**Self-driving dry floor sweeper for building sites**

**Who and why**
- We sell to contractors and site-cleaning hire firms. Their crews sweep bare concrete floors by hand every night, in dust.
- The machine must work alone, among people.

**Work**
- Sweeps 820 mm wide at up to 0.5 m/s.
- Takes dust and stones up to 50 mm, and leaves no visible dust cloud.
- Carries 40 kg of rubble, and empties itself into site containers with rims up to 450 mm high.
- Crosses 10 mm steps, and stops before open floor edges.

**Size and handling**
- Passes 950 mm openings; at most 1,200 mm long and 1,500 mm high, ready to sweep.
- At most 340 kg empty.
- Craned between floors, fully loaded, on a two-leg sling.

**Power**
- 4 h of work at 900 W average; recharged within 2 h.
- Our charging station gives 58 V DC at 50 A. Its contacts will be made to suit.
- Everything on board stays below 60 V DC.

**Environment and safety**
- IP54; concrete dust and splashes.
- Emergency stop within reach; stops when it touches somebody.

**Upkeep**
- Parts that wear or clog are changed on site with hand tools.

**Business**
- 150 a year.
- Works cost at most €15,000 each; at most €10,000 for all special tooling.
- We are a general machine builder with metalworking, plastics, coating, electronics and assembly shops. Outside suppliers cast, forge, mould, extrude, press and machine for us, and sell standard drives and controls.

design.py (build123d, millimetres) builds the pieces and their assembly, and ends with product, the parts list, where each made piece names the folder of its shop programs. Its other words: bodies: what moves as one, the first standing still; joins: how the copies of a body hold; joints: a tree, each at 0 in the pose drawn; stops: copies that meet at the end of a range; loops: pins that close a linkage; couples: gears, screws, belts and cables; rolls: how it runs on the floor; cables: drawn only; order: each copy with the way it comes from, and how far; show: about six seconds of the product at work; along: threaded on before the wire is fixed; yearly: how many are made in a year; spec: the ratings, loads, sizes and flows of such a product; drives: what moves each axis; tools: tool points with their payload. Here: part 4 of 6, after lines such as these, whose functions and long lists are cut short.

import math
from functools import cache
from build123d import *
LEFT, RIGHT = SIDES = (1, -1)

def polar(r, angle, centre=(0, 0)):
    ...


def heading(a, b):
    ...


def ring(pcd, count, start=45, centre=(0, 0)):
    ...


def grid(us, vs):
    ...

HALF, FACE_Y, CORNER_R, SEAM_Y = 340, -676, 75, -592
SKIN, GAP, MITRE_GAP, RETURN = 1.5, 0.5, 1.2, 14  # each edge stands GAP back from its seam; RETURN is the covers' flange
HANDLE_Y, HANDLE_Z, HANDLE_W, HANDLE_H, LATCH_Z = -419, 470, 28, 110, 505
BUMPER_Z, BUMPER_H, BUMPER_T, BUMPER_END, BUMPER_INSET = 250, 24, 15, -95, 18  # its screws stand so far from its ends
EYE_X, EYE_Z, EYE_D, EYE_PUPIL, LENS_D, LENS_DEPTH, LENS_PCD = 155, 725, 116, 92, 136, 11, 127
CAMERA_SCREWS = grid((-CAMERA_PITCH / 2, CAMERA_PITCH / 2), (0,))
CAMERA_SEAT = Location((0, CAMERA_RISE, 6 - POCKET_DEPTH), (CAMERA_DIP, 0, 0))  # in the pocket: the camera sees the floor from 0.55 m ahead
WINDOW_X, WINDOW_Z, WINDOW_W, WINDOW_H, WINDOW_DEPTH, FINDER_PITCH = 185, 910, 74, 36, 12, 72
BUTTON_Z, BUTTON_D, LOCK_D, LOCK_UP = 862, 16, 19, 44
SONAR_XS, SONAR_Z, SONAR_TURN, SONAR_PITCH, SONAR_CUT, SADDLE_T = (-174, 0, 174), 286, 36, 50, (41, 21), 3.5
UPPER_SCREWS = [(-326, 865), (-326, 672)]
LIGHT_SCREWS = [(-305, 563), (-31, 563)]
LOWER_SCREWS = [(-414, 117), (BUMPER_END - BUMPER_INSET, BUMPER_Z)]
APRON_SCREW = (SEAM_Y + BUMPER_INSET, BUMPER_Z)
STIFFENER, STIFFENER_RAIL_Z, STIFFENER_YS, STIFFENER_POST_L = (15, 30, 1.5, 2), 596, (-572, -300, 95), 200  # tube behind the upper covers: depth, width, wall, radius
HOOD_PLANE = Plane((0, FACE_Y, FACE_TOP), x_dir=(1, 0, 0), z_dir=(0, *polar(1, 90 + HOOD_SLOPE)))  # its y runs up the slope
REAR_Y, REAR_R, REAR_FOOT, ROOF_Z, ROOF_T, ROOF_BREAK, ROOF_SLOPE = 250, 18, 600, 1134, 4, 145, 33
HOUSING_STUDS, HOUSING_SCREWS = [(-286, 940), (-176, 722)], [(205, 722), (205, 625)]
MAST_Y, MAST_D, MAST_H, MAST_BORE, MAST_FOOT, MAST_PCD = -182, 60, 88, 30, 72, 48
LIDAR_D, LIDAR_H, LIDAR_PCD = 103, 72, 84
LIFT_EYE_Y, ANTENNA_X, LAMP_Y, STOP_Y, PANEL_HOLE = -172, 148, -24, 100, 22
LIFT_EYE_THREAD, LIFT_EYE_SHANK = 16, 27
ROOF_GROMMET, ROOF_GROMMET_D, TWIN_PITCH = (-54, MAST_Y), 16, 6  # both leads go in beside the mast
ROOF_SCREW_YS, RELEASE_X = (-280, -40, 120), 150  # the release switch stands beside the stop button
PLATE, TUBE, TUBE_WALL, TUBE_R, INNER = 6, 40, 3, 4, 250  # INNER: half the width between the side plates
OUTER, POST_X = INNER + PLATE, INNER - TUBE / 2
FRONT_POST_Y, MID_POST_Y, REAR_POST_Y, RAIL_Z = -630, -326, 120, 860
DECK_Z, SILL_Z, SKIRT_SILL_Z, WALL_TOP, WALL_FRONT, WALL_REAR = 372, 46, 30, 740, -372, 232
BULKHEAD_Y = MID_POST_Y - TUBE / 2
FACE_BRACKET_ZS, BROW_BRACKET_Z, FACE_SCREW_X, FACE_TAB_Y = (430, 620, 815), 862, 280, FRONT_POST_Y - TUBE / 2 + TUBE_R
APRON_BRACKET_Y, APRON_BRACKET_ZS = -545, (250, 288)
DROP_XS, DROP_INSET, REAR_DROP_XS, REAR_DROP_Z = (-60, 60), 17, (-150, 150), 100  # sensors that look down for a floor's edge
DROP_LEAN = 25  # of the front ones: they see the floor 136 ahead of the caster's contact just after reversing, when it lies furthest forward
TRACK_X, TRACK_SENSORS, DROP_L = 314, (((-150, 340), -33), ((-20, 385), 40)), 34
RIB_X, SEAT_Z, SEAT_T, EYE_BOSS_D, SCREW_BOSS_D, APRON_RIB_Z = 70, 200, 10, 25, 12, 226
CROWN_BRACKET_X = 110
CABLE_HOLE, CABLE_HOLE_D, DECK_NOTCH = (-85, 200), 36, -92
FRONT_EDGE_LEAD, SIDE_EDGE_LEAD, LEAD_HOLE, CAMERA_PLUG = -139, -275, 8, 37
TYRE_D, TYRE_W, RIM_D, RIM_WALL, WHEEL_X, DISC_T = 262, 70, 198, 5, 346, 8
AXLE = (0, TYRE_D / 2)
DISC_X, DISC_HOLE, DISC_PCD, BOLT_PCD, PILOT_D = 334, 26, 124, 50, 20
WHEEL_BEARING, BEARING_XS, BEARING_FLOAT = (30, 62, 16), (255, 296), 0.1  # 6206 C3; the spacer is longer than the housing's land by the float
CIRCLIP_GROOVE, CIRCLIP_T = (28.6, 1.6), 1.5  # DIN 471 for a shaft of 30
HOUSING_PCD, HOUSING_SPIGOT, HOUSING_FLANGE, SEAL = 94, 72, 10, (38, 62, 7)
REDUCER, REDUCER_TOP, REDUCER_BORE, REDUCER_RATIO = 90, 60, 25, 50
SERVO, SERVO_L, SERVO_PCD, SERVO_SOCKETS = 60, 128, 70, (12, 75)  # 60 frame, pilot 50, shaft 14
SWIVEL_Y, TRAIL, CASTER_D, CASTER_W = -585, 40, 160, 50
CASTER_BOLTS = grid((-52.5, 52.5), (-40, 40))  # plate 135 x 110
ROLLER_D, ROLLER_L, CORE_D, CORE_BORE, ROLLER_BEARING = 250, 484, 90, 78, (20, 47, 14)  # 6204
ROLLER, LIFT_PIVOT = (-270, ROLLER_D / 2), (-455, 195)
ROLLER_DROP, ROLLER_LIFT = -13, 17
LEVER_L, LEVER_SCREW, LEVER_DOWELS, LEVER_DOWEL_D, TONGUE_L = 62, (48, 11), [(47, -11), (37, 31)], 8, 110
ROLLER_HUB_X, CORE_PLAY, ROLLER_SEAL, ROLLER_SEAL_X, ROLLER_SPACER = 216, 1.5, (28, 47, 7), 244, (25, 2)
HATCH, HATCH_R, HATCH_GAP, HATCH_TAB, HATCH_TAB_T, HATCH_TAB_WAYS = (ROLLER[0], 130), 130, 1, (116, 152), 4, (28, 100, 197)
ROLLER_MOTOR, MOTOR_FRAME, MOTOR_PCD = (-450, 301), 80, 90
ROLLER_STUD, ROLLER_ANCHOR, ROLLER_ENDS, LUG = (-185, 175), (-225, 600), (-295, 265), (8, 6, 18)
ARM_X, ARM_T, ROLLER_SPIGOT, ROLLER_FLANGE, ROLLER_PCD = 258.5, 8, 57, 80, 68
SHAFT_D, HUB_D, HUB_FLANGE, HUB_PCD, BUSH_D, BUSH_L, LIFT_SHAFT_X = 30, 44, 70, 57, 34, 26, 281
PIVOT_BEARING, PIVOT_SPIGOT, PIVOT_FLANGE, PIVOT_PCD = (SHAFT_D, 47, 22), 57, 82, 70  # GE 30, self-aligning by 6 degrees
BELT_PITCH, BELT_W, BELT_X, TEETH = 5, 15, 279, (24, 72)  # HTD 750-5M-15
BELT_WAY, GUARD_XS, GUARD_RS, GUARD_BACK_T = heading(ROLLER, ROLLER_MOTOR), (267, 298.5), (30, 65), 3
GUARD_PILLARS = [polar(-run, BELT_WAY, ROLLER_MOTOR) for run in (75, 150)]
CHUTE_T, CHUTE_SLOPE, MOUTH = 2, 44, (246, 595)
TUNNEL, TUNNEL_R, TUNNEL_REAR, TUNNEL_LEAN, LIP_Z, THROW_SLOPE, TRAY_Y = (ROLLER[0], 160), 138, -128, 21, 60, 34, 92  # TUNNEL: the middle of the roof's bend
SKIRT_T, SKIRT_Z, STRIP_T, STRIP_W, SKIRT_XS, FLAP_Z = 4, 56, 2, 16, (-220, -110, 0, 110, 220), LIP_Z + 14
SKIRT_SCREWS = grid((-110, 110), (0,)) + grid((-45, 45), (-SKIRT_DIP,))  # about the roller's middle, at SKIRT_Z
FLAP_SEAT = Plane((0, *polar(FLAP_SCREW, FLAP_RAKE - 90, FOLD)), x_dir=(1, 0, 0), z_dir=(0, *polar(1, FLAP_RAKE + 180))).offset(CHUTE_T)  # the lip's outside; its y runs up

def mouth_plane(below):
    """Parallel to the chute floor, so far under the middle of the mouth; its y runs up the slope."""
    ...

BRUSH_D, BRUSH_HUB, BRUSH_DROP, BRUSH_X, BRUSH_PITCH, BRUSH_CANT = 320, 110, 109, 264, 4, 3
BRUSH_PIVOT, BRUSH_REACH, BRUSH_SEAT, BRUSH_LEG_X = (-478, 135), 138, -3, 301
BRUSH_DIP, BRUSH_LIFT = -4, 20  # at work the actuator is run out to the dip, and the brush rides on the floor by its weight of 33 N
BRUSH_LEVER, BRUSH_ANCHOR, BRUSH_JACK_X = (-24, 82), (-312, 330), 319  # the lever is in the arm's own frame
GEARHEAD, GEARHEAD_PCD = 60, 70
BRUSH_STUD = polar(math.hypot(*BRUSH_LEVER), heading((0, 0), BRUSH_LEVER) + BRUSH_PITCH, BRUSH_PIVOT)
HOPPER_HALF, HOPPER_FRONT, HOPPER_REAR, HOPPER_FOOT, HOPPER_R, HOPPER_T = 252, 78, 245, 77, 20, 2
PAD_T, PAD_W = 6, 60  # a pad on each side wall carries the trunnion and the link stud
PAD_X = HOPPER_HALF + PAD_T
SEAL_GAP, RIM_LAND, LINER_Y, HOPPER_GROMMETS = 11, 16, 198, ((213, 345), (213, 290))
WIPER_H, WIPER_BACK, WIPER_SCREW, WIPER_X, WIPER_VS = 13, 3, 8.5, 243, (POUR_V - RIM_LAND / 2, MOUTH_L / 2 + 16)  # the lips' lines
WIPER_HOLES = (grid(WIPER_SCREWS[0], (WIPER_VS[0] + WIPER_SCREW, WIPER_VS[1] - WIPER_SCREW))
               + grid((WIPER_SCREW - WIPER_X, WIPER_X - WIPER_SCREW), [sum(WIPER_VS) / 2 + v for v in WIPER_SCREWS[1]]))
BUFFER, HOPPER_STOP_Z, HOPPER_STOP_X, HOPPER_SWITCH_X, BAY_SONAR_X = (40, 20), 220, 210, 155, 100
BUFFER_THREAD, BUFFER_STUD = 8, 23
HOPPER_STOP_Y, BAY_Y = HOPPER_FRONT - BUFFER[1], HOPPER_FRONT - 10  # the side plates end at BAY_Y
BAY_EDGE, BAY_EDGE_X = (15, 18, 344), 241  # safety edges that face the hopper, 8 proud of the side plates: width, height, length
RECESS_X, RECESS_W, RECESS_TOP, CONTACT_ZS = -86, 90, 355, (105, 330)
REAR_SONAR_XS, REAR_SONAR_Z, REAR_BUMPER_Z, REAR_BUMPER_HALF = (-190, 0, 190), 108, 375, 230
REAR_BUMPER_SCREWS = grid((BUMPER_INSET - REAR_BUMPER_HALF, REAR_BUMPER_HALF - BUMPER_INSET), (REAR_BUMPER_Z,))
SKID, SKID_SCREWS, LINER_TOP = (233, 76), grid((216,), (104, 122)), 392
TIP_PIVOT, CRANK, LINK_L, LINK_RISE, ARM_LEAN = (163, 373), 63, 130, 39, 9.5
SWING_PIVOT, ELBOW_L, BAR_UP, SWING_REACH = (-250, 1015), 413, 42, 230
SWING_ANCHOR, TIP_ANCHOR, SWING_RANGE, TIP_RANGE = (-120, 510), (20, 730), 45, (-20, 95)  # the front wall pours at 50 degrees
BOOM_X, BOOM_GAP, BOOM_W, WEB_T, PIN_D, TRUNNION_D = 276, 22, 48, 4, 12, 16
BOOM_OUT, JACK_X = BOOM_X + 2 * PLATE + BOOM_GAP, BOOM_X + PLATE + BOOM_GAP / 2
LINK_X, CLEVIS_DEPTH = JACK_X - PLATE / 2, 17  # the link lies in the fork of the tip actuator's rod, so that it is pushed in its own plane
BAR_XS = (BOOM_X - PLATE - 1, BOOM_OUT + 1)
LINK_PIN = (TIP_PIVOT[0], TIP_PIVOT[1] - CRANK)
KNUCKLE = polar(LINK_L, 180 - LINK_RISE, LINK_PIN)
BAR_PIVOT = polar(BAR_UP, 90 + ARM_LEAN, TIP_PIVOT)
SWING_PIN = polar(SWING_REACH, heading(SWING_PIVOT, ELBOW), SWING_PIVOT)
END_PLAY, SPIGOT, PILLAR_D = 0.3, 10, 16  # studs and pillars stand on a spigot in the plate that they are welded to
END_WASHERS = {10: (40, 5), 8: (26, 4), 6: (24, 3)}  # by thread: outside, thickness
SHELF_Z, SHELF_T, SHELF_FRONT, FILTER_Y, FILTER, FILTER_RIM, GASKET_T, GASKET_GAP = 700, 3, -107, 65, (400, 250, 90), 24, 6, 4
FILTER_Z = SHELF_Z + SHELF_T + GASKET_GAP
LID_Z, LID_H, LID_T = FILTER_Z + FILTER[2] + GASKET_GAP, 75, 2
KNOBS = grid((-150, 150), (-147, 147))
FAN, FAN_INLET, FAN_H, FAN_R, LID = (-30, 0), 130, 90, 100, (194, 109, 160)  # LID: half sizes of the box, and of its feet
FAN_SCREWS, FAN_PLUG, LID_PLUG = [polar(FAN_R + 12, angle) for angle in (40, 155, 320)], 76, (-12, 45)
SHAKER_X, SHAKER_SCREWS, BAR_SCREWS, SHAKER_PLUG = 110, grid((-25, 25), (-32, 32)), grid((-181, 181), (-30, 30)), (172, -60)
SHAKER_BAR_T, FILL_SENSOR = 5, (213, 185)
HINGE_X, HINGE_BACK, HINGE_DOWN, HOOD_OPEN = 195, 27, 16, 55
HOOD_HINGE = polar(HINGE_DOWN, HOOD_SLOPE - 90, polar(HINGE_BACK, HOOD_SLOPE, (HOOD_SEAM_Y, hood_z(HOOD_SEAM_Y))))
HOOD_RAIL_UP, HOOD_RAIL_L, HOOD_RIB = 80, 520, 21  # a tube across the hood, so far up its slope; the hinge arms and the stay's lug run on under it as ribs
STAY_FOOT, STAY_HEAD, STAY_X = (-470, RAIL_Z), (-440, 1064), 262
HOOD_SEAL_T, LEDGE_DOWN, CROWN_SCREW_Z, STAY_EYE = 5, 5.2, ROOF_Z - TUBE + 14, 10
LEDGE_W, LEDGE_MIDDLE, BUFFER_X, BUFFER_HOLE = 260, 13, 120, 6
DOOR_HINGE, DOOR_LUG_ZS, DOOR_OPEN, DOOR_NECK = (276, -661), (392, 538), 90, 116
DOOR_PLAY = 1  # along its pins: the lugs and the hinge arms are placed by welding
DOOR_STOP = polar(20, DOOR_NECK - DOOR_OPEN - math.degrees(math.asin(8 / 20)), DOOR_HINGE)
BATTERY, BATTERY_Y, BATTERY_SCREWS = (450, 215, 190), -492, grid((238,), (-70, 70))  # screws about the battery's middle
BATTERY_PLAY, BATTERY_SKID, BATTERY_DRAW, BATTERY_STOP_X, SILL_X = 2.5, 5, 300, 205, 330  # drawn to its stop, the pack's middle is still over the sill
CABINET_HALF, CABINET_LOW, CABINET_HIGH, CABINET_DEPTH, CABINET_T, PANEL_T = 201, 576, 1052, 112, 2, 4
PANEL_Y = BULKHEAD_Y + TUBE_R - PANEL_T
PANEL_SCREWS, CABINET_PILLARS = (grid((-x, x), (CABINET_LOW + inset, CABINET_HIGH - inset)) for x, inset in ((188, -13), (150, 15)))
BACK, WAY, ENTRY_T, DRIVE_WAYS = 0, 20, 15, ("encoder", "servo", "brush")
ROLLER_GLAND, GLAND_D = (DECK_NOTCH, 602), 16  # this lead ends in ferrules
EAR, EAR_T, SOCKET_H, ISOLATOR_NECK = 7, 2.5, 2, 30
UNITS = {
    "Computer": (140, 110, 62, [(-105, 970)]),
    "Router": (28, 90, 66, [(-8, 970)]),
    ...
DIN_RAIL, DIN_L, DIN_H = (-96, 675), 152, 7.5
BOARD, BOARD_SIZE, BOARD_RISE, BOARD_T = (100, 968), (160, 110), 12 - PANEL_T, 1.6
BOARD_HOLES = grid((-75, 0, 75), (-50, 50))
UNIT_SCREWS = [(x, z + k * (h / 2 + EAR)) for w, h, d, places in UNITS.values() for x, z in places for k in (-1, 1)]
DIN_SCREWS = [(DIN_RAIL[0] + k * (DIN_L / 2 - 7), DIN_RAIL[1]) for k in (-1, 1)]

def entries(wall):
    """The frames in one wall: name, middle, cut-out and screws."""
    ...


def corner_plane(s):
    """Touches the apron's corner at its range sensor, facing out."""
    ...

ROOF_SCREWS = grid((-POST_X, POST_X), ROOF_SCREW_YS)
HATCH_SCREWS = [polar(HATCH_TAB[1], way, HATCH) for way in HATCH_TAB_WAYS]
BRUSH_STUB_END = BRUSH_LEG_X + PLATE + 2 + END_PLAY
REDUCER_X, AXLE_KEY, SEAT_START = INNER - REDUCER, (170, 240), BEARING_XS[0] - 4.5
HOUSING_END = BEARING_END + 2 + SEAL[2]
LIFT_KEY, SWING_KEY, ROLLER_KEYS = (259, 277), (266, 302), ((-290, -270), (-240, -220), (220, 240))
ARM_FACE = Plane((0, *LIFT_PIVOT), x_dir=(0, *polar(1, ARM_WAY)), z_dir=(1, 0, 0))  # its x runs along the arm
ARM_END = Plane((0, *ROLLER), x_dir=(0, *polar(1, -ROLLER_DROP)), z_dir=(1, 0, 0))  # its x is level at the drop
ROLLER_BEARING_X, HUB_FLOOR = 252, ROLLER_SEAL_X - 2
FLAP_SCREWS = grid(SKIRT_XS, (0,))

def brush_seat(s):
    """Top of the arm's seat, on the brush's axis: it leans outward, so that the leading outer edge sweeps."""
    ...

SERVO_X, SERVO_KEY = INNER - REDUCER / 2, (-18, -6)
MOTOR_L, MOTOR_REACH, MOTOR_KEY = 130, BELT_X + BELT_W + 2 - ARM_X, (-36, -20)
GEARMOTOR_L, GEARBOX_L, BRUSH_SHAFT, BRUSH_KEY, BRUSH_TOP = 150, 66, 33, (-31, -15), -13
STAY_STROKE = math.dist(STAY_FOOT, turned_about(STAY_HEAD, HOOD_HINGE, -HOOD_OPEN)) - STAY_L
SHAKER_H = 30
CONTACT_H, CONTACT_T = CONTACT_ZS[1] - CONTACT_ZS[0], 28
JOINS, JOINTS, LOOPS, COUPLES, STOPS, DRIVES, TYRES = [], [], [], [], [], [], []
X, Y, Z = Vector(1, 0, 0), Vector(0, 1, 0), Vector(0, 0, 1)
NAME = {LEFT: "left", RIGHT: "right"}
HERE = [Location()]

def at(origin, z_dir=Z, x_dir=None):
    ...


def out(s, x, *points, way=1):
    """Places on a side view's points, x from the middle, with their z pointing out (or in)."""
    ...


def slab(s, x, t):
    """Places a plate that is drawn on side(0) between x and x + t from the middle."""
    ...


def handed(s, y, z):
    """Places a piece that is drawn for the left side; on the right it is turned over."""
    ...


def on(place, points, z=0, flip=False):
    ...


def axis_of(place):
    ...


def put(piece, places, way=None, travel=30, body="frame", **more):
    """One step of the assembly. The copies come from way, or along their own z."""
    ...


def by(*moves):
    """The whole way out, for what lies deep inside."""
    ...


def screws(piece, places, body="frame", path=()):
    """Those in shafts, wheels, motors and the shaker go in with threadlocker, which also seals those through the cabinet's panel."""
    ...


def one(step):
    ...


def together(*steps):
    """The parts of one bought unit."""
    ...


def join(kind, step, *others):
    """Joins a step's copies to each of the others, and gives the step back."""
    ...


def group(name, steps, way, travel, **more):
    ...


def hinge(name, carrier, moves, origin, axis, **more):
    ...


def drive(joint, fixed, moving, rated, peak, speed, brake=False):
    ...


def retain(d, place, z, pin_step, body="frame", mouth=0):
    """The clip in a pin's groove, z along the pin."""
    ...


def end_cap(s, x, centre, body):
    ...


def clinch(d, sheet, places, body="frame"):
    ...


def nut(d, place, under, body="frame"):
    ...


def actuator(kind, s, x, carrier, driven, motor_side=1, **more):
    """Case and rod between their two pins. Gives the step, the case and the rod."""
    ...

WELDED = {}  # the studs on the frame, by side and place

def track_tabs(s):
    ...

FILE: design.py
def frame():
    """MIG-welded in a jig, and powder-coated as one."""
    rail_z, tube_z = ROOF_Z - TUBE / 2, DECK_Z - TUBE / 2
    left = put("Left side plate", slab(LEFT, INNER, PLATE))
    cross = join("weld", put("Cross tube", [Pos(0, MID_POST_Y, tube_z)], -X), left)
    hood = join("weld", put("Chute roof", HERE, -X), left)
    floor = join("weld", put("Chute floor", HERE, -X), left)
    nuts = [clinch(5, hood, on(FLAP_SEAT.location, FLAP_SCREWS, -CHUTE_T, True)), clinch(5, floor, [at((x, TUNNEL_REAR, FLAP_Z), -Y) for x in SKIRT_XS]),
            clinch(4, floor, on(mouth_plane(0).location, WIPER_HOLES, CHUTE_T))]
    right = join("weld", put("Right side plate", slab(RIGHT, INNER, PLATE), -X), cross, hood, floor)
    shelf = join("weld", put("Filter shelf", [Pos(0, 0, SHELF_Z)], travel=45), left, right, hood, floor)
    deck = join("weld", put("Deck", [Pos(0, 0, DECK_Z)], -Y), cross, left, right)
    ribs = [join("weld", put("Caster rib", slab(s, RIB_X, PLATE), -Y), deck, cross) for s in SIDES]
    web = join("weld", put("Caster web", [Pos(0, SWIVEL_Y, 0)], -Z), deck, *ribs)
    steps = [left, cross, hood, floor, *nuts, right, shelf, deck, *ribs, web, join("weld", put("Caster seat", [Pos(0, SWIVEL_Y, SEAT_Z)], -Z), *ribs),
             join("weld", put("Filter pillar", on(Pos(0, FILTER_Y, SHELF_Z + SHELF_T), KNOBS)), shelf),
             join("weld", put("Battery guide", [Location((x, BATTERY_Y + k * (BATTERY[1] / 2 + BATTERY_PLAY), DECK_Z), (0, 0, 90 - 90 * k)) for x in (-110, 110) for k in SIDES]
                              + [at((-BATTERY[0] / 2 - 20, BATTERY_Y, DECK_Z + 20), -Z, Y)], Z), deck),
             join("weld", put("Battery stop", [Pos(BATTERY_STOP_X, BATTERY_Y, DECK_Z)]), deck)]
    rails = []
    for s, wall in zip(SIDES, (left, right)):
        x = s * POST_X
        middle = join("weld", put("Middle post", [Pos(x, MID_POST_Y, DECK_Z)]), cross, wall)
        rear = join("weld", put("Rear post", [Pos(x, REAR_POST_Y, SHELF_Z + SHELF_T)]), shelf, wall)
        top = join("weld", put("Top rail", [Pos(x, 0, rail_z)]), middle, rear)
        fore = join("weld", put("Front post", [Location((x, FRONT_POST_Y, DECK_Z), (0, 0, 90 - 90 * s))]), deck)
        rail = join("weld", put("Front rail", [Pos(x, 0, RAIL_Z)], X * s, 45), middle, fore)
        rails.append(top)
        WELDED[s, SWING_ANCHOR] = put("Anchor stud", out(s, OUTER, SWING_ANCHOR))
        WELDED[s, BRUSH_ANCHOR] = put("Brush anchor stud", out(s, OUTER, BRUSH_ANCHOR))
        studs = [WELDED[s, SWING_ANCHOR], WELDED[s, BRUSH_ANCHOR], put("Brush stub", out(s, OUTER, BRUSH_PIVOT)),
                 put("Cover pillar", out(s, OUTER, *UPPER_SCREWS, *LOWER_SCREWS)), put("Light pillar", out(s, OUTER, *LIGHT_SCREWS)),
                 put("Housing stud", out(s, OUTER, *HOUSING_STUDS))]
        lugs = [join("weld", put("Screw boss", on(Pos(x, 0, ROOF_Z), grid((0,), ROOF_SCREW_YS)), travel=15), top),
                join("weld", put("Face tab", [handed(s, FACE_TAB_Y, z) for z in (*FACE_BRACKET_ZS, BROW_BRACKET_Z)], X * s), fore),
                join("weld", put("Track tab", track_tabs(s), X * s), wall)]
        WELDED[s, "stop"] = join("weld", put("Hopper stop", [handed(s, HOPPER_STOP_Y, HOPPER_STOP_Z)], Y), wall)
        steps += [middle, rear, top, fore, rail, *lugs, WELDED[s, "stop"], join("weld", put("Eye boss", [Pos(x, LIFT_EYE_Y, ROOF_Z)], travel=50), top), *(join("weld", step, wall) for step in studs),
                  join("weld", put("Panel tab", [Location((u, PANEL_Y + PANEL_T, z), (0, 90 - 90 * s, 0)) for u, z in PANEL_SCREWS if u * s > 0], -Y), middle)]
        if s == LEFT:
            WELDED[s, STAY_FOOT] = join("weld", put("Stay stud", out(s, INNER, STAY_FOOT)), rail)
            WELDED["door"] = [join("weld", put("Door lug", [Pos(0, 0, z - PLATE)], X), fore) for z in DOOR_LUG_ZS]
            steps += [WELDED[s, STAY_FOOT], *WELDED["door"], join("weld", put("Door keeper", HERE, X), wall)]
        else:
            WELDED[s, ROLLER_ANCHOR] = join("weld", put("Anchor stud", out(s, OUTER, ROLLER_ANCHOR)), wall)
            steps.append(WELDED[s, ROLLER_ANCHOR])
    beam = join("weld", put("Top cross rail", [Pos(0, MID_POST_Y, rail_z)], travel=45), *rails)
    lugs = [Pos(0, *HOOD_HINGE) * slab(s, HINGE_X - 1.5 * PLATE - END_PLAY, PLATE)[0] for s in SIDES]
    return steps + [beam, join("weld", put("Hood lug", lugs, -Y), beam)]


def pivot_unit(name, s, centre, path):
    """A self-aligning bearing on the inside of a side plate: the long shaft runs freely in a frame that welding has pulled."""
    place = out(s, INNER, centre)[0]
    housing = put("Pivot housing", [place])
    bearing = join("press", put("Pivot bearing", [place], travel=24), housing)
    return group(f"{NAME[s]} {name} pivot", [housing, bearing], -X * s, 12, **by(*path)) + [screws("Cap screw M6x12", on(place, ring(PIVOT_PCD, 4), -6, True), path=path)]


def skirt(rubber, strip_name, place, screw_places):
    return [put(rubber, [place], travel=10), put(strip_name, [place * Pos(0, 0, SKIRT_T)], travel=10), screws("Button screw M5x12", on(place, screw_places, SKIRT_T + STRIP_T))]

def roller_unit():
    """Gives the steps that build it, and those that put in a brush: these are done on the finished robot, with only its left lower cover off."""
    arms, brush, motor = "roller arms", "roller", "roller rotor"
    middle, hub_face = out(LEFT, 0, ROLLER), ARM_X + ARM_T

    def side_skirt(s):
        return skirt("Side skirt", "Side strip", at((s * OUTER, ROLLER[0], SKIRT_Z), X * s, Y * s), SKIRT_SCREWS)

    def shaft_key(k):
        return put("Key 6x20", [middle[0] * Pos(0, 0, ROLLER_KEYS[k][0])], Y, 6, brush)

    def hub(s):
        return [put("Roller hub", out(s, 0, ROLLER), travel=90, body=brush), put("Seal sleeve", out(s, HUB_FLOOR, ROLLER), travel=60, body=brush)]

    def end_screw(s, x):
        return [put("Roller washer", out(s, x, ROLLER), travel=8, body=brush), screws("Button screw M8x20", out(s, x + END_WASHERS[8][1], ROLLER), brush)]

    def bearing_unit(s):
        housing, seat = put("Roller housing", out(s, 0, ROLLER), body=arms), out(s, ROLLER_BEARING_X, ROLLER)
        return [housing, screws("Button screw M5x12", out(s, hub_face + 5, *ring(ROLLER_PCD, 4, centre=ROLLER)), arms),
                together(join("press", put("Bearing 6204 outer", seat, -X * s, 26, arms), housing), put("Bearing 6204 inner", seat, body=brush)),
                join("press", put("Roller seal", out(s, ROLLER_SEAL_X, ROLLER), -X * s, 10, arms), housing)]

    def keyed_on(s, name, unit):
        flange_hub = [put("Lift hub", out(s, 0, LIFT_PIVOT), body=arms), screws("Cap screw M6x14", out(s, hub_face + 6, *ring(HUB_PCD, 4, centre=LIFT_PIVOT)), arms)]
        return [put("Key 8x18", out(s, LIFT_KEY[0], LIFT_PIVOT), Y, 6, arms), *group(name, unit + flange_hub, X * s, 160), *end_cap(s, LIFT_SHAFT_X, LIFT_PIVOT, arms)]

    steps = [step for s in SIDES for step in pivot_unit("lift", s, LIFT_PIVOT, (-X * s * 40, -Y * 280))]
    steps += skirt("Front flap", "Flap strip", FLAP_SEAT.location, FLAP_SCREWS)
    steps += skirt("Flap", "Flap strip", at((0, TUNNEL_REAR + CHUTE_T, FLAP_Z), Y, -X), FLAP_SCREWS) + side_skirt(RIGHT)
    seat = out(RIGHT, ARM_X, ROLLER_MOTOR, way=-1)
    stator, spindle = put("Roller motor", seat, travel=45, body=arms), put("Roller motor rotor", seat, body=motor)
    small, large = put("Motor pulley", out(RIGHT, 0, ROLLER_MOTOR), travel=32, body=motor), put("Roller pulley", out(RIGHT, 0, ROLLER), travel=32, body=brush)
    arm, stud_step = put("Right roller arm", slab(RIGHT, ARM_X, ARM_T), body=arms), put("Roller arm stud", out(RIGHT, hub_face, ROLLER_STUD), body=arms)
    welded = [stud_step, put("Guard pillar", out(RIGHT, hub_face, *GUARD_PILLARS), body=arms), put("Guard back", [Pos(-hub_face - GUARD_BACK_T, 0, 0) * ARM_END.location], -X, body=arms)]
    driven = [arm, *(join("weld", step, arm) for step in welded), *bearing_unit(RIGHT), together(stator, spindle),
              screws("Button screw M6x14", out(RIGHT, hub_face, *ring(MOTOR_PCD, 4, centre=ROLLER_MOTOR)), arms), put("Key 6x16", [seat[0] * Pos(0, 0, MOTOR_KEY[0])], Y, 6, motor), small,
              screws("Set screw M5x6", [at((6.5 - BELT_X, ROLLER_MOTOR[0], ROLLER_MOTOR[1] + 15.5))], motor)]
    lever, lap = put("Lift lever", slab(LEFT, ARM_X, ARM_T), body=arms), Pos(hub_face, 0, 0) * ARM_FACE.location
    steps += [put("Lift shaft", out(LEFT, 0, LIFT_PIVOT), travel=570, body=arms), *keyed_on(RIGHT, "right roller arm", driven),
              *keyed_on(LEFT, "lift lever", [lever, join("press", put("Dowel 8x16", on(lap, LEVER_DOWELS, -ARM_T), travel=10, body=arms), lever)])]
    spindle_steps = [put("Roller shaft", middle, body=brush), shaft_key(1), *hub(RIGHT), put("Roller spacer", out(LEFT, -ROLLER_HUB_X, ROLLER), travel=490, body=brush), shaft_key(2)]
    steps += [*group("roller spindle", spindle_steps, X, 600), shaft_key(0), large, *end_screw(RIGHT, BELT_X + BELT_W + 2)]
    belt = put("Belt", slab(RIGHT, BELT_X, BELT_W), -X, body=arms, in_place="wound")  # an endless belt, slipped over the pulleys with the motor slack
    jack, case, rod = actuator("roller", RIGHT, JACK_X, "frame", arms)
    eye = JACK_X + 10 + END_PLAY
    guard = at((-GUARD_XS[1], *ROLLER), -X, Vector(0, *polar(1, BELT_WAY)))
    face = put("Guard face", [guard], body=arms)
    bands = join("weld", put("Guard band", [guard * Pos(0, 0, GUARD_XS[0] - GUARD_XS[1]), guard * Rot(180, 0, 0)], X, 10, arms), face)
    steps += [belt, *group("belt guard", [face, bands], -X, 120), screws("Button screw M6x10", out(RIGHT, GUARD_XS[1] + SKIN, *GUARD_PILLARS), arms)]
    steps += [jack, retain(PIN_D, out(RIGHT, 0, ROLLER_ANCHOR)[0], eye, WELDED[RIGHT, ROLLER_ANCHOR]), retain(PIN_D, out(RIGHT, 0, ROLLER_STUD)[0], eye, stud_step, arms)]
    hatch, idler = put("Roller hatch", slab(LEFT, INNER, PLATE)), put("Left roller arm", slab(LEFT, ARM_X, ARM_T), body=arms)
    tabs = join("weld", put("Hatch tab", [at((OUTER, *HATCH), X, Vector(0, *polar(1, way))) for way in HATCH_TAB_WAYS], travel=10), hatch)
    change = [together(put("Roller core", middle, X, 600, brush), put("Roller bristles", middle, body=brush)), *hub(LEFT),
              *group("roller hatch", [hatch, tabs, *side_skirt(LEFT)], X, 120), screws("Button screw M6x10", out(LEFT, OUTER + HATCH_TAB_T, *HATCH_SCREWS)),
              *group("left roller arm", [idler, join("weld", put("Arm tongue", [lap], body=arms), idler), *bearing_unit(LEFT)], X, 160),
              screws("Button screw M10x14", on(lap, [LEVER_SCREW], PLATE), arms), *end_screw(LEFT, ROLLER_BEARING_X + ROLLER_BEARING[2])]
    hinge("roller lift", "frame", arms, (0, *LIFT_PIVOT), X, range=[ROLLER_DROP, ROLLER_LIFT])
    hinge("roller", arms, brush, (0, *ROLLER), -X)
    hinge("roller rotor", arms, motor, (-ARM_X, *ROLLER_MOTOR), -X)
    COUPLES.append({"follows": "roller rotor", "drive": "roller", "between": [one(small), one(large)], "belt": one(belt)})
    drive("roller", stator, spindle, 9, 18, 3000)  # 3.2 N m through 3:1
    drive("roller lift", case, rod, 180, 220, 2, True)  # 750 N on 253 mm at the least
    return steps, change


def wheel_unit(s):
    wheel, motor, middle = f"{NAME[s]} wheel", f"{NAME[s]} servo rotor", out(s, 0, AXLE)
    housing, axle = put("Wheel housing", middle), put("Stub axle", middle, travel=170, body=wheel)
    near, far = (together(join("press", put("Bearing 6206 outer", out(s, x, AXLE), X * s * way, 30), housing), join("press", put("Bearing 6206 inner", out(s, x, AXLE), body=wheel), axle))
                 for x, way in zip(BEARING_XS, (-1, 1)))
    hub = [housing, near, put("Inner spacer", out(s, BEARING_XS[0] + WHEEL_BEARING[2], AXLE), travel=55, body=wheel), far,
           join("press", put("Lip seal", out(s, HOUSING_END - SEAL[2], AXLE), travel=10), housing), axle,
           join("snap", put("Circlip", out(s, BEARING_XS[0] - CIRCLIP_T, AXLE), -X * s, 100, wheel), axle), put("Key 8x70", out(s, AXLE_KEY[0], AXLE), Y, 6, wheel)]
    level_case, top = [at((0, *AXLE), X * s, Y * s)], [Pos(s * SERVO_X, AXLE[0], AXLE[1] + REDUCER_TOP)]
    gear, pinion = put("Reducer output", middle, body=wheel), put("Reducer input", top, body=motor)
    stator, spindle = put("Servo", top, travel=25), put("Servo rotor", top, body=motor)
    gearmotor = [together(put("Reducer", level_case), gear, pinion), *group(f"{NAME[s]} servo", [together(stator, spindle), put("Key 5x12", top, X, 6, motor)], Z, 25),
                 screws("Cap screw M5x16", on(top[0], ring(SERVO_PCD, 4), 8))]
    rim = put("Wheel rim", out(s, WHEEL_X - TYRE_W + 1, AXLE), body=wheel)
    disc = join("weld", put("Wheel disc", out(s, DISC_X, AXLE), body=wheel), rim)
    tyre = join("press", put("Tyre", out(s, WHEEL_X - TYRE_W, AXLE), travel=75, body=wheel), rim)
    hinge(wheel, "frame", wheel, (s * BEARING_XS[1], *AXLE), X)
    hinge(motor, "frame", motor, top[0].position, Z)
    COUPLES.append({"follows": motor, "drive": wheel, "ratio": s * REDUCER_RATIO, "between": [one(pinion), one(gear)], "unit": True})
    drive(wheel, stator, spindle, 50, 120, 220, True)  # 1.27 N m through 50:1; the servo drives are set to 0.5 m/s at the most
    TYRES.append([wheel, one(tyre)])
    return [put("Grommet 36", out(s, INNER, CABLE_HOLE), travel=10), *group(f"{NAME[s]} hub", hub, X * s, 100), *group(f"{NAME[s]} gearmotor", gearmotor, -X * s, 100),
            screws("Cap screw M8x30", out(s, OUTER + HOUSING_FLANGE, *ring(HOUSING_PCD, 4, centre=AXLE))),
            *group(wheel, [rim, disc, tyre], X * s, 80), screws("Black screw M6x16", out(s, DISC_X + DISC_T, *ring(BOLT_PCD, 8, 0, AXLE)), wheel),
            *(put("Drop sensor", [tab * Pos(TRACK_X - OUTER, 0)], -axis_of(tab), DROP_L + 6) for tab in track_tabs(s))]


def caster():
    top, axle = [Pos(0, SWIVEL_Y, SEAT_Z)], (0, SWIVEL_Y + TRAIL, CASTER_D / 2)
    wheel = put("Caster wheel", [at(axle, X)], body="caster wheel")
    hinge("caster swivel", "frame", "caster fork", (0, SWIVEL_Y, SEAT_Z - 19), Z)
    hinge("caster wheel", "caster fork", "caster wheel", axle, X)
    TYRES.append(["caster wheel", one(wheel)])
    return [together(put("Caster plate", top, -Z), put("Caster fork", top, body="caster fork"), wheel), screws("Hex bolt M10x16", on(top[0], CASTER_BOLTS, -6, True))]


BRUSH_FRAME = Location((0, *BRUSH_PIVOT), (BRUSH_PITCH, 0, 0))


def brush_unit(s):
    arm, brush = f"{NAME[s]} brush arm", f"{NAME[s]} brush"
    seat = BRUSH_FRAME * brush_seat(s)
    plate = put(f"{NAME[s].capitalize()} brush arm", [BRUSH_FRAME], body=arm)
    stud_step = join("weld", put("Brush arm stud", out(s, BRUSH_LEG_X + PLATE, BRUSH_STUD), body=arm), plate)
    stator, spindle = put("Brush gearmotor", [seat], travel=40, body=arm), put("Brush gearmotor shaft", [seat], body=brush)
    down, under = -axis_of(seat), BRUSH_TOP - 22
    pivot = BRUSH_FRAME * out(s, BRUSH_LEG_X, (0, 0))[0]
    housing = put("Bush housing", [pivot], body=arm)
    bush = join("press", put("Flanged bush", [pivot * Pos(0, 0, PLATE)], travel=28, body=arm), housing)
    unit = [plate, stud_step, *group(f"{NAME[s]} brush bush", [housing, bush], -X * s, 12), screws("Cap screw M6x12", on(pivot, ring(HUB_PCD, 4), -6, True), arm), together(stator, spindle),
            screws("Button screw M5x16", on(seat, ring(GEARHEAD_PCD, 4), -PLATE, True), arm), put("Key 5x16", [seat * Pos(0, 0, BRUSH_KEY[0])], Plane(seat).x_dir, 5, brush),
            together(put("Brush hub", [seat], down, 30, brush), put("Brush bristles", [seat], body=brush)),
            put("Brush washer", on(seat, [(0, 0)], under, True), travel=8, body=brush), screws("Button screw M6x16", on(seat, [(0, 0)], under - END_WASHERS[6][1], True), brush)]
    jack, case, rod = actuator("brush", s, BRUSH_JACK_X, "frame", arm)
    eye = BRUSH_JACK_X + 7 + END_PLAY
    hinge(f"{NAME[s]} brush lift", "frame", arm, (s * BRUSH_LEG_X, *BRUSH_PIVOT), -X, range=[BRUSH_DIP, BRUSH_LIFT])
    hinge(brush, arm, brush, seat.position, down * s)
    drive(brush, stator, spindle, 7, 12, 564)  # 0.29 N m through 30:1
    drive(f"{NAME[s]} brush lift", case, rod, 21, 26, 7, True)  # 300 N on 72 mm at the least
    return [*group(arm, unit, X * s, 40), *end_cap(s, BRUSH_STUB_END, BRUSH_PIVOT, "frame"), jack,
            retain(8, out(s, 0, BRUSH_ANCHOR)[0], eye, WELDED[s, BRUSH_ANCHOR]), retain(8, out(s, 0, BRUSH_STUD)[0], eye, stud_step, arm)]


def dust_unit():
    base, lid = Pos(0, FILTER_Y, FILTER_Z), Pos(0, FILTER_Y, LID_Z)
    top = base * Pos(0, 0, FILTER[2])
    seat, fan = top * Pos(SHAKER_X, 0, SHAKER_BAR_T), lid * Pos(*FAN, LID_H)
    cassette = put("Filter frame", [base])
    shaker, weights = put("Shaker", [seat]), put("Shaker rotor", [seat], body="shaker")
    casing, impeller = put("Fan", [fan]), put("Fan impeller", [fan], body="fan")
    filter_steps = [together(cassette, join("glue", put("Filter pleats", [base]), cassette)), join("glue", put("Filter gasket", [base * Pos(0, 0, -GASKET_T)], -Z), cassette),
                    join("glue", put("Filter gasket", [top]), cassette), put("Shaker bar", [top]), screws("Button screw M4x14", on(top, BAR_SCREWS, SHAKER_BAR_T)),
                    together(shaker, weights), screws("Button screw M5x10", on(seat, SHAKER_SCREWS, 4))]
    box, outlet = put("Filter lid", [lid]), lid * Pos(*SHAKER_PLUG, LID_H)
    lid_steps = [box, clinch(5, box, on(fan, FAN_SCREWS, -LID_T, True)), together(casing, impeller), screws("Button screw M5x8", on(fan, FAN_SCREWS, 3)),
                 put("Lid plug", [outlet], travel=16), nut(16, outlet, LID_T)]
    hinge("fan", "frame", "fan", (fan * Pos(0, 0, FAN_H)).position, Z)
    hinge("shaker", "frame", "shaker", (seat * Pos(0, 0, SHAKER_H)).position, Y)
    drive("fan", casing, impeller, 0.5, 0.9, 25200)  # 4,200 rpm: 40 m/s at the rim, for about 900 Pa
    drive("shaker", shaker, weights, 0.1, 0.2, 18000)
    return [put("Fill sensor", [Pos(*FILL_SENSOR, SHELF_Z + SHELF_T)], travel=12), *group("filter", filter_steps, Z, 105, **by(Z * 105, Y * 340)),
            *group("lid", lid_steps, Z, 58, **by(Z * 58, Y * 360)), put("Star knob", on(lid, KNOBS, LID_T), travel=18, **by(Z * 18, Z * 170, Y * 400))]


def sonar(place, body="frame", length=6.5):
    return [put("Sonar", [place], travel=22, body=body), screws(f"Tapping screw 2.9x{length}", on(place, grid((-SONAR_PITCH / 2, SONAR_PITCH / 2), (0,)), 2.5), body)]


def hopper_seat():
    """Rubber wipers round the chute's mouth, which the hopper's rim slides under; the buffers and the switch that it shuts against; and the edges and sensors that watch its bay."""
    under, (low, high), stop = mouth_plane(0).location * Rot(0, 180, 0), WIPER_VS, at((0, HOPPER_STOP_Y, HOPPER_STOP_Z), Y)
    cross = put("Cross wiper", [under * Pos(0, low), under * Location((0, high, 0), (0, 0, 180))])
    sides = put("Side wiper", [under * Location((s * WIPER_X, (low + high) / 2, 0), (0, 0, 90 * s)) for s in SIDES])
    buffers, switch = put("Hopper buffer", on(stop, grid((HOPPER_STOP_X, -HOPPER_STOP_X), (0,))), travel=BUFFER_STUD + 4), stop * Pos(HOPPER_SWITCH_X, 0)
    STOPS.append({"joint": "hopper swing", "at": 0, "between": ["Hopper front-1", one(buffers)]})
    guards = []
    for s in SIDES:
        place = stop * Pos(s * BAY_SONAR_X, 0)
        guards += [join("glue", put("Bay edge", [stop * Pos(s * BAY_EDGE_X, 0)]), WELDED[s, "stop"]),
                   put("Sonar", [place], travel=22), screws("Cap screw M3x8", on(place, grid((-SONAR_PITCH / 2, SONAR_PITCH / 2), (0,)), 2.5))]
    return [cross, sides, screws("Button screw M4x8", on(under, WIPER_HOLES, WIPER_BACK)), buffers, *guards,
            put("Hopper switch", [switch], travel=40), put("Panel nut M12", [switch], travel=12), put("Panel nut M12", [switch * Pos(0, 0, -PLATE - 4)], -Y, 28, **by(-Y * 30, -X * 60, -Z * 220))]


def hopper():
    box, tabs = "hopper", [Pos(x, LINER_Y + HOPPER_T, REAR_DROP_Z) for x in REAR_DROP_XS]
    shell = put("Hopper shell", HERE, body=box)
    liner = join("weld", put("Hopper liner", HERE, -Y, 170, box), shell)
    fore = join("weld", put("Hopper front", HERE, -Y, 140, box), shell, liner)
    rim = join("weld", put("Hopper rim", HERE, mouth_plane(0).z_dir, 10, box), shell)
    steps = [shell, *(clinch(4, shell, out(s, HOPPER_HALF - HOPPER_T, *SKID_SCREWS, way=-1), box) for s in SIDES),
             clinch(4, shell, [at((x, HOPPER_REAR - HOPPER_T, z), -Y) for x, z in REAR_BUMPER_SCREWS], box),
             liner, clinch(4, liner, [at((RECESS_X, LINER_Y, z), -Y) for z in CONTACT_ZS], box), join("weld", put("Sensor tab", tabs, -Z, 40, box), liner), fore, rim]
    for s in SIDES:
        plate = join("weld", put("Hopper pad", slab(s, HOPPER_HALF, PAD_T), X * s, body=box), shell)
        steps += [plate, join("weld", put("Trunnion", out(s, PAD_X, TIP_PIVOT), body=box), plate), join("weld", put("Link stud", out(s, PAD_X, LINK_PIN), body=box), plate)]
    for s in SIDES:
        seat, wheel = out(s, HOPPER_HALF + PLATE, SKID), f"{NAME[s]} corner roller"
        steps += [put("Skid bracket", slab(s, HOPPER_HALF, PLATE), X * s, body=box), screws("Button screw M4x12", out(s, HOPPER_HALF + PLATE, *SKID_SCREWS), box),
                  together(put("Roller stud", seat, travel=8, body=box), put("Corner roller", seat, body=wheel))]
        hinge(wheel, box, wheel, (s * (HOPPER_HALF + PLATE + 5), *SKID), X)
    steps.append(put("Drop sensor", [place * Pos(0, DROP_INSET) for place in tabs], -Z, 60, box))
    for x in REAR_SONAR_XS:
        steps += sonar(at((x, HOPPER_REAR, REAR_SONAR_Z), Y), box)
    block = at((RECESS_X, LINER_Y + HOPPER_T, sum(CONTACT_ZS) / 2), Y)
    insulator = put("Contact block", [block], travel=45, body=box)
    steps += [together(insulator, join("glue", put("Contact strip", on(block, grid((-24, 24), (0,)), CONTACT_T), body=box), insulator)),
              screws("Button screw M4x12", on(block, grid((0,), (-CONTACT_H / 2, CONTACT_H / 2)), 6), box),
              put("Grommet 20", out(LEFT, HOPPER_HALF - HOPPER_T, *HOPPER_GROMMETS), travel=6, body=box),
              put("Grommet 12", out(RIGHT, HOPPER_HALF - HOPPER_T, HOPPER_GROMMETS[0]), travel=6, body=box),
              put("Rear edge", [Pos(0, HOPPER_REAR, REAR_BUMPER_Z)], Y, body=box),
              put("Button screw M4x12", [at((x, HOPPER_REAR + 6, z), Y) for x, z in REAR_BUMPER_SCREWS], travel=36, body=box)]
    return group(box, steps, Y, 200)


def linkage():
    arms = "swing arms"
    steps = [put("Swing shaft", out(LEFT, 0, SWING_PIVOT), travel=630, body=arms)]

    def bushed(piece, s, x, a, b, body, way, travel, **more):
        place = at((x if s == LEFT else -x - PLATE, *a), X, Vector(0, *polar(1, heading(a, b))))
        bar = put(piece, [place], body=body)
        return group(one(bar), [bar, join("press", put("Bush 12", on(place, [(0, 0), (math.dist(a, b), 0)]), travel=8, body=body), bar)], way, travel, **more)

    def pinned(piece, s, x, grip, centre, body):
        place = out(s, x, centre, way=-1)
        step = put(piece, place, X * s, grip + 6, body)
        return [step, retain(PIN_D, place[0], grip + END_PLAY, step, body)]

    for s in SIDES:
        bars, link = f"{NAME[s]} inner bar", f"{NAME[s]} link"
        inner = put("Arm plate", slab(s, BOOM_X, PLATE), body=arms)
        web = join("weld", put("Arm web", slab(s, BOOM_X + PLATE, BOOM_GAP), X * s, body=arms), inner)
        outer = join("weld", put("Arm plate", slab(s, BOOM_OUT - PLATE, PLATE), X * s, body=arms), web)
        arm = [inner, web, outer, join("press", put("Bush 16", out(s, BOOM_X, TIP_PIVOT), -X * s, 8, arms), inner),
               join("press", put("Bush 16", out(s, BOOM_OUT - PLATE, TIP_PIVOT), travel=8, body=arms), outer),
               put("Swing hub", out(s, 0, SWING_PIVOT), -X * s, 40, arms), screws("Cap screw M6x12", out(s, BOOM_X - 6, *ring(HUB_PCD, 4, centre=SWING_PIVOT), way=-1), arms)]
        steps += [put("Key 8x36", out(s, SWING_KEY[0], SWING_PIVOT), Y, 6, arms),
                  *group(f"{NAME[s]} swing arm", arm, X * s, 60), *end_cap(s, BOOM_OUT, SWING_PIVOT, arms),
                  put("Wide washer M8", out(s, BOOM_OUT + END_PLAY, TIP_PIVOT), travel=5, body="hopper"), screws("Button screw M8x12", out(s, BOOM_OUT + END_PLAY + 2, TIP_PIVOT), "hopper")]
        tipper, tip_case, tip_rod = actuator("tip", s, JACK_X, arms, bars, way=Vector(0, *polar(1, heading(TIP_ANCHOR, KNUCKLE))))
        steps += [tipper, *pinned("Arm pin", s, BOOM_OUT, BOOM_OUT - BOOM_X, TIP_ANCHOR, arms)]
        for x in (BAR_XS[0] + PLATE + END_PLAY, JACK_X + 10 + END_PLAY):
            steps.append(put("Knuckle spacer", out(s, x, KNUCKLE), -Z, 25, bars))
        x = LINK_X + PLATE + END_PLAY
        steps += [*bushed("Link", s, LINK_X, LINK_PIN, KNUCKLE, link, X * s, 10, turn={"at": [0, *LINK_PIN], "axis": list(X), "angle": 25}),
                  put("Wide washer M6", out(s, x, LINK_PIN), travel=5, body="hopper"), screws("Button screw M6x8", out(s, x + 1.6, LINK_PIN), "hopper")]
        for x, bar in zip(BAR_XS, (bars, f"{NAME[s]} outer bar")):
            steps += bushed("Support bar", s, x, BAR_PIVOT, KNUCKLE, bar, Z, 40)
            hinge(bar, arms, bar, (s * (x + PLATE / 2), *BAR_PIVOT), X)
        LOOPS.append({"between": [bar, bars], "at": [s * (x + PLATE / 2), *KNUCKLE], "axis": list(X)})
        head = BAR_XS[1] + PLATE
        steps += pinned("Bar pin", s, head, head - BAR_XS[0], BAR_PIVOT, arms) + pinned("Bar pin", s, head, head - BAR_XS[0], KNUCKLE, bars)
        lifter, case, rod = actuator("swing", s, JACK_X, "frame", arms, -1, turn={"at": [0, *SWING_ANCHOR], "axis": list(X), "angle": 15})
        steps += [lifter, retain(PIN_D, out(s, 0, SWING_ANCHOR)[0], JACK_X + 10 + END_PLAY, WELDED[s, SWING_ANCHOR]), *pinned("Arm pin", s, BOOM_OUT, BOOM_OUT - BOOM_X, SWING_PIN, arms)]
        hinge(link, "hopper", link, (s * (LINK_X + PLATE / 2), *LINK_PIN), X)
        LOOPS.append({"between": [link, bars], "at": [s * (LINK_X + PLATE / 2), *KNUCKLE], "axis": list(X)})
        if s == LEFT:  # the right side's actuators run in step with these
            drive("hopper swing", case, rod, 1240, 1500, 2, True)  # 2 x 3 kN on 208 mm at the least, to lift; it shuts by its weight of 100 N m
            lock = [one(tip_case), one(tip_rod)]
            drive("hopper tip", tip_case, tip_rod, 80, 96, 7, True)  # 2 x 2 kN on 20 mm at the least, at full tip
    hinge("hopper swing", "frame", arms, (0, *SWING_PIVOT), X, range=[0, SWING_RANGE])
    hinge("hopper tip", arms, "hopper", (0, *TIP_PIVOT), X, range=list(TIP_RANGE), after={"hopper swing": SWING_RANGE}, holds_by=lock)
    return steps


PANEL = at((0, PANEL_Y, 0), -Y)
RAIL_UNITS = {"Edge evaluator": (22.5, 90, 95, -160), "Safety relay": (22.5, 90, 95, -137),
              "Logic terminals": (36, 60, 60, -107), "Power terminals": (66, 76, 80, -53)}  # width, height, depth, x


def on_wall(wall, u, z):
    """A place on the outside of one of the cabinet's walls, upright."""
    return at((wall * CABINET_HALF, PANEL_Y - u, z), X * wall, Y * wall) if wall else at((u, PANEL_Y + PANEL_T, z), Y, -X)


def entry_screws(wall):
    return [on_wall(wall, *place) for *_, screw_places in entries(wall) for place in screw_places]


def entry_frames(wall):
    path = (X * wall * 8, -Y * 40, X * wall * 150) if wall else ()
    return [*(put(name, [on_wall(wall, *middle)], travel=20, **by(*path)) for name, middle, *_ in entries(wall)),
            screws("Button screw M5x20", [place * Pos(0, 0, ENTRY_T) for place in entry_screws(wall)])]

def electrics():
    plate = put("Electrical panel", [Pos(0, PANEL_Y, 0)])
    board = PANEL * Pos(*BOARD, 0)
    rail = put("DIN rail", on(PANEL, [DIN_RAIL]))
    walls = [join("weld", put(f"{NAME[s].capitalize()} cabinet wall", [PANEL]), plate) for s in SIDES]
    steps = [plate, walls[0], join("weld", walls[1], walls[0]), join("weld", put("Cabinet pillar", on(PANEL, CABINET_PILLARS), travel=120), plate)]
    steps += [clinch(5, wall, [place * Location((0, 0, -CABINET_T), (180, 0, 0)) for place in entry_screws(s)]) for s, wall in zip(SIDES, walls)]
    steps += [join("press", put("Standoff M3", on(board, BOARD_HOLES, -PANEL_T), Y, 14), plate), put("Controller board", [board * Pos(0, 0, BOARD_RISE)]),
             screws("Cap screw M3x6", on(board, BOARD_HOLES, BOARD_RISE + BOARD_T)), rail, screws("Button screw M4x6", on(PANEL, DIN_SCREWS, 1))]
    steps += [join("snap", put(name, on(PANEL, [(x, DIN_RAIL[1])])), rail) for name, (w, h, depth, x) in RAIL_UNITS.items()]
    steps += [put(name, on(PANEL, unit[3])) for name, unit in UNITS.items()] + [screws("Button screw M4x6", on(PANEL, UNIT_SCREWS, EAR_T))]
    inlet = on_wall(BACK, *ROLLER_GLAND)
    steps += [*entry_frames(BACK), put(f"Gland M{GLAND_D}", [inlet], travel=10), put(f"Gland nut M{GLAND_D}", [inlet * Pos(0, 0, -4 - PANEL_T)], -Y, 7)]
    steps = [*group("cabinet", steps, -Y, 340), screws("Button screw M6x10", on(PANEL, PANEL_SCREWS)), *entry_frames(LEFT), *entry_frames(RIGHT)]
    pack, top = Pos(0, BATTERY_Y, DECK_Z), PANEL * Pos(0, 0, CABINET_DEPTH + GASKET_GAP)
    lid = put("Cabinet lid", [top])
    seals = [join("glue", put("Cabinet gasket", [top * Pos(0, 0, -GASKET_T)], Y), lid), put("Grommet 34", on(top, UNITS["Isolator"][3]), travel=5)]
    return steps + [*group("cabinet lid", [lid, *seals], -Y, 240), put("Sealing washer", on(top, CABINET_PILLARS, CABINET_T), travel=5),
                    screws("Button screw M6x10", on(top, CABINET_PILLARS, CABINET_T + 1.2)),
                    put("Battery", [pack], X, 500, **by(X * (BATTERY_DRAW - 1), Z * BATTERY_SKID, X * 300)), screws("Button screw M6x10", on(pack, BATTERY_SCREWS, 4))]


def cam_lock(label, barrel, plug, place, carrier, body, cam_turn=0, path=()):
    """A quarter-turn lock. Gives the steps that fit it, and those of its cam."""
    fixed, moving = put(barrel, [place], travel=24, body=carrier), put(plug, [place], body=body)
    hinge(body, carrier, body, place.position, axis_of(place), range=[0, 90], holds_by=[one(fixed), one(moving)])
    return ([together(fixed, moving), nut(LOCK_D, place, SKIN, carrier)],
            [put(f"{label} cam", [place * Rot(0, 0, cam_turn)], -axis_of(place), 5, body, **by(*path)), screws("Button screw M4x6", on(place, [(0, 0)], -19.5, True), body, path)])


def door():
    skin = put("Door", HERE, body="door")
    corner = put("Door corner", HERE, -Y, 10, "door")
    arms = [join("weld", put("Door hinge arm", [Pos(0, 0, z)], Y - X, 20, "door"), skin, corner) for z in DOOR_LUG_ZS]
    latch, cam = cam_lock("Door", "Door latch", "Door handle", out(LEFT, HALF, (HANDLE_Y, LATCH_Z))[0], "door", "door latch")
    stops = [join("press", put("Dowel 5x10", [Pos(*DOOR_STOP, z - PLATE)], travel=12), lug) for z, lug in zip(DOOR_LUG_ZS, WELDED["door"])]
    steps = [*stops, *group("door", [skin, corner, *arms, *latch], Z, 8, path=[[0, 0, 8], [100, 0, 0]]), *cam]
    for z in DOOR_LUG_ZS:
        place = at((*DOOR_HINGE, z + 4 + DOOR_PLAY / 2), -Z)
        steps += [step := put("Door pin", [place], Z, 16), retain(8, place, PLATE + 4 + DOOR_PLAY, step, mouth=180)]
    hinge("door", "frame", "door", (*DOOR_HINGE, HANDLE_Z), -Z, range=[0, DOOR_OPEN], after={"door latch": 90})
    STOPS.extend([{"joint": "door", "at": 0, "between": [one(skin), "Door keeper-1"]}, {"joint": "door", "at": DOOR_OPEN, "between": [one(arms[0]), one(stops[0])]}])
    return steps


def nose():
    inside = at((0, FACE_Y + SKIN, 0), -Y)

    def brackets(skin, zs):
        step = join("weld", put("Face bracket", [handed(s, FACE_Y + SKIN, z) for s in SIDES for z in zs], Y), skin)
        nuts = put("Clinch nut M6", [at((s * FACE_SCREW_X, FACE_TAB_Y - 2, z), -Y) for s in SIDES for z in zs], travel=3)
        JOINS.extend([*pair, "press"] for pair in zip(nuts["put"], step["put"]))
        return step, nuts

    def fasten(zs):
        return [screws("Button screw M6x12", [at((s * FACE_SCREW_X, FACE_TAB_Y + PLATE, z), Y) for z in zs], path=(Y * 90, X * s * 20, Z * 170, X * s * 100)) for s in SIDES]

    apron, rib = put("Apron", HERE), Location((0, FACE_Y + SKIN, APRON_RIB_Z), (-DROP_LEAN, 0, 0))
    low = [apron, join("weld", put("Apron bracket", [handed(s, FACE_Y + SKIN, sum(APRON_BRACKET_ZS) / 2) for s in SIDES], Y), apron),
           join("weld", put("Apron rib", [rib], Y), apron), put("Drop sensor", on(rib, grid(DROP_XS, (DROP_INSET,))), -axis_of(rib), 40),
           put("Grommet 8", on(inside, [(FRONT_EDGE_LEAD, BUMPER_Z)]), travel=5)]
    for s in SIDES:
        tab = join("weld", put("Apron tab", slab(s, HALF - SKIN - 3, 3), -X * s), apron)
        low += [tab, clinch(6, tab, out(s, HALF - SKIN - 3, APRON_SCREW, way=-1))]
    for x in SONAR_XS:
        low += sonar(at((x, FACE_Y, SONAR_Z), -Y))
    for s in SIDES:
        place = corner_plane(s).location
        low += [join("glue", put("Sonar saddle", [place], travel=10), apron), *sonar(place * Pos(0, 0, SADDLE_T), length=9.5)]
    face = put("Face panel", HERE)
    middle = [face, *brackets(face, FACE_BRACKET_ZS)]
    for place in on(inside, grid((EYE_X, -EYE_X), (EYE_Z,))):
        lens = join("glue", put("Ring lens", [place], Y), face)
        middle += [lens, join("glue", put("Pupil", [place]), lens), put("Ring board", [place * Pos(0, 0, -LENS_DEPTH - BOARD_T)], Y),
                   screws("Cap screw M3x8", on(place, ring(LENS_PCD, 4), -LENS_DEPTH - BOARD_T, True))]
    pocket = inside * Pos(0, EYE_Z, 0)
    middle += [join("glue", put("Camera pocket", [pocket], Y), face), put("Camera", [pocket * CAMERA_SEAT], travel=45),
               screws("Cap screw M3x6", on(pocket * CAMERA_SEAT, CAMERA_SCREWS, -3, True))]
    brow, button = put("Brow", HERE), at((0, FACE_Y, BUTTON_Z), -Y)
    ledge = join("weld", put("Hood ledge", HERE, Y), brow)
    high = [brow, *brackets(brow, (BROW_BRACKET_Z,)), ledge, join("glue", put("Hood seal", on(HOOD_PLANE.location, [(0, LEDGE_MIDDLE)], -LEDGE_DOWN)), ledge),
            put("Hood buffer", on(HOOD_PLANE.location, grid((-BUFFER_X, BUFFER_X), (LEDGE_MIDDLE + 2,)), -LEDGE_DOWN), travel=8),
            put("Start button", [button]), nut(BUTTON_D, button, SKIN)]
    for place in on(inside, grid((WINDOW_X, -WINDOW_X), (WINDOW_Z,))):
        high += [join("glue", put("Window funnel", [place], Y), brow), put("Range finder", [place * Pos(0, 0, -WINDOW_DEPTH)], Y),
                 screws("Tapping screw 2.9x9.5", on(place, grid((-FINDER_PITCH / 2, FINDER_PITCH / 2), (0,)), -WINDOW_DEPTH - 2, True))]
    return [*group("apron", low, -Y, 160), *(screws("Button screw M6x8", out(s, RIB_X + PLATE + 2, *grid((APRON_BRACKET_Y,), APRON_BRACKET_ZS)), path=[X * s * 290]) for s in SIDES),
            *group("face", middle, -Y, 100), *fasten(FACE_BRACKET_ZS), *group("brow", high, -Y, 110), *fasten((BROW_BRACKET_Z,))]


def hood():
    skin, under = put("Hood", HERE, body="hood"), -HOOD_PLANE.z_dir
    start = HOOD_PLANE.from_local_coords((-HOOD_RAIL_L / 2, HOOD_RAIL_UP, -SKIN - STIFFENER[0] / 2))
    rail = join("weld", put("Hood rail", [at(start, X, under)], under, body="hood"), skin)
    arms = join("weld", put("Hood hinge arm", [at((s * HINGE_X - PLATE / 2, *HOOD_HINGE), X, HOOD_PLANE.y_dir) for s in SIDES], under, body="hood"), skin, rail)
    lug = join("weld", put("Stay lug", [at((INNER - 4, *STAY_HEAD), X, HOOD_PLANE.y_dir)], under, body="hood"), skin, rail)
    head = join("weld", put("Stay stud", out(LEFT, INNER, STAY_HEAD), travel=5, body="hood"), lug)
    lock, cam = cam_lock("Hood", "Hood lock", "Hood key", HOOD_PLANE.location * Pos(0, LOCK_UP, 0), "hood", "hood lock", -90, (HOOD_PLANE.z_dir * -8, Vector(-420, 170, -60)))
    steps = [*group("hood", [skin, rail, arms, lug, head, *lock], Z, 120), *cam]
    for s in SIDES:
        place = out(s, HINGE_X - 1.5 * PLATE - END_PLAY, HOOD_HINGE)[0]
        steps += [step := put("Hood pin", [place], -X * s, 18), retain(8, place, 2 * (PLATE + END_PLAY), step)]
    way = Vector(0, *polar(1, heading(STAY_FOOT, STAY_HEAD)))
    place, eye = [at((STAY_X, *STAY_FOOT), way, X)], STAY_X + STAY_EYE / 2 + END_PLAY
    case, rod = put("Gas spring", place, X, 16, "gas spring", **by(X * 22, -Z * 120, X * 100)), put("Gas spring rod", place, body="gas spring rod")
    crown = put("Crown", HERE)
    brackets = join("weld", put("Crown bracket", [Pos(s * CROWN_BRACKET_X, 0, 0) for s in SIDES], under), crown)
    nuts = put("Clinch nut M4", [at((s * CROWN_BRACKET_X, BULKHEAD_Y - 2, CROWN_SCREW_Z), -Y) for s in SIDES], travel=3)
    JOINS.extend([*pair, "press"] for pair in zip(nuts["put"], brackets["put"]))
    hinge("hood", "frame", "hood", (0, *HOOD_HINGE), -X, range=[0, HOOD_OPEN], after={"hood lock": 90}, holds_by=[one(case), one(rod)])
    hinge("gas spring", "frame", "gas spring", (STAY_X, *STAY_FOOT), X)
    JOINTS.append({"name": "gas spring stroke", "type": "slide", "on": "gas spring", "moves": "gas spring rod", "at": [STAY_X, *STAY_HEAD], "axis": list(way), "range": [-1, STAY_STROKE + 0.5]})
    LOOPS.append({"between": ["gas spring rod", "hood"], "at": [STAY_X, *STAY_HEAD], "axis": list(X)})
    STOPS.extend([{"joint": "hood", "at": 0, "between": [one(skin), "Hood buffer-1"]}, {"joint": "hood", "at": HOOD_OPEN, "between": [one(case), one(rod)]}])
    return steps + [together(case, rod), retain(8, out(LEFT, 0, STAY_FOOT)[0], eye, WELDED[LEFT, STAY_FOOT]), retain(8, out(LEFT, 0, STAY_HEAD)[0], eye, head, "hood"),
                    *group("crown", [crown, brackets, nuts], Z, 60),
                    screws("Cap screw M4x8", [at((s * CROWN_BRACKET_X, BULKHEAD_Y + TUBE_WALL, CROWN_SCREW_Z), Y) for s in SIDES], path=[Y * 60])]


def roof():
    top = Pos(0, 0, ROOF_Z + ROOF_T)
    foot, lamp, stop = on(top, grid((0,), (MAST_Y, LAMP_Y, STOP_Y)))
    head, release = foot * Pos(0, 0, MAST_H), stop * Pos(RELEASE_X, 0)
    mast = [put("Mast", [foot]), together(put("Lidar", [head]), put("Lidar window", [head * Pos(0, 0, 14)])), screws("Cap screw M4x16", on(head, ring(LIDAR_PCD, 4, 0), -10, True))]
    steps = [put("Roof", HERE), *group("mast", mast, Z, 10), screws("Button screw M5x12", on(foot, ring(MAST_PCD, 4), -ROOF_T, True)),
             together(put("Lamp base", [lamp]), put("Lamp dome", [lamp])), nut(PANEL_HOLE, lamp, ROOF_T),
             together(put("Stop switch", [stop], travel=50), put("Stop button", [stop])), nut(PANEL_HOLE, stop, ROOF_T),
             together(put("Release switch", [release], travel=50), put("Release knob", [release])), nut(PANEL_HOLE, release, ROOF_T)]
    for place in on(top, grid((ANTENNA_X, -ANTENNA_X), (MAST_Y,))):
        steps += [put("Antenna", [place]), nut(PANEL_HOLE, place, ROOF_T)]
    steps.append(put("Roof grommet", on(top, [ROOF_GROMMET]), travel=7))
    return [*group("roof", steps, Z, 80), screws("Button screw M6x12", on(top, ROOF_SCREWS)), put("Eye bolt", on(top, grid((POST_X, -POST_X), (LIFT_EYE_Y,))), travel=LIFT_EYE_SHANK + 2)]
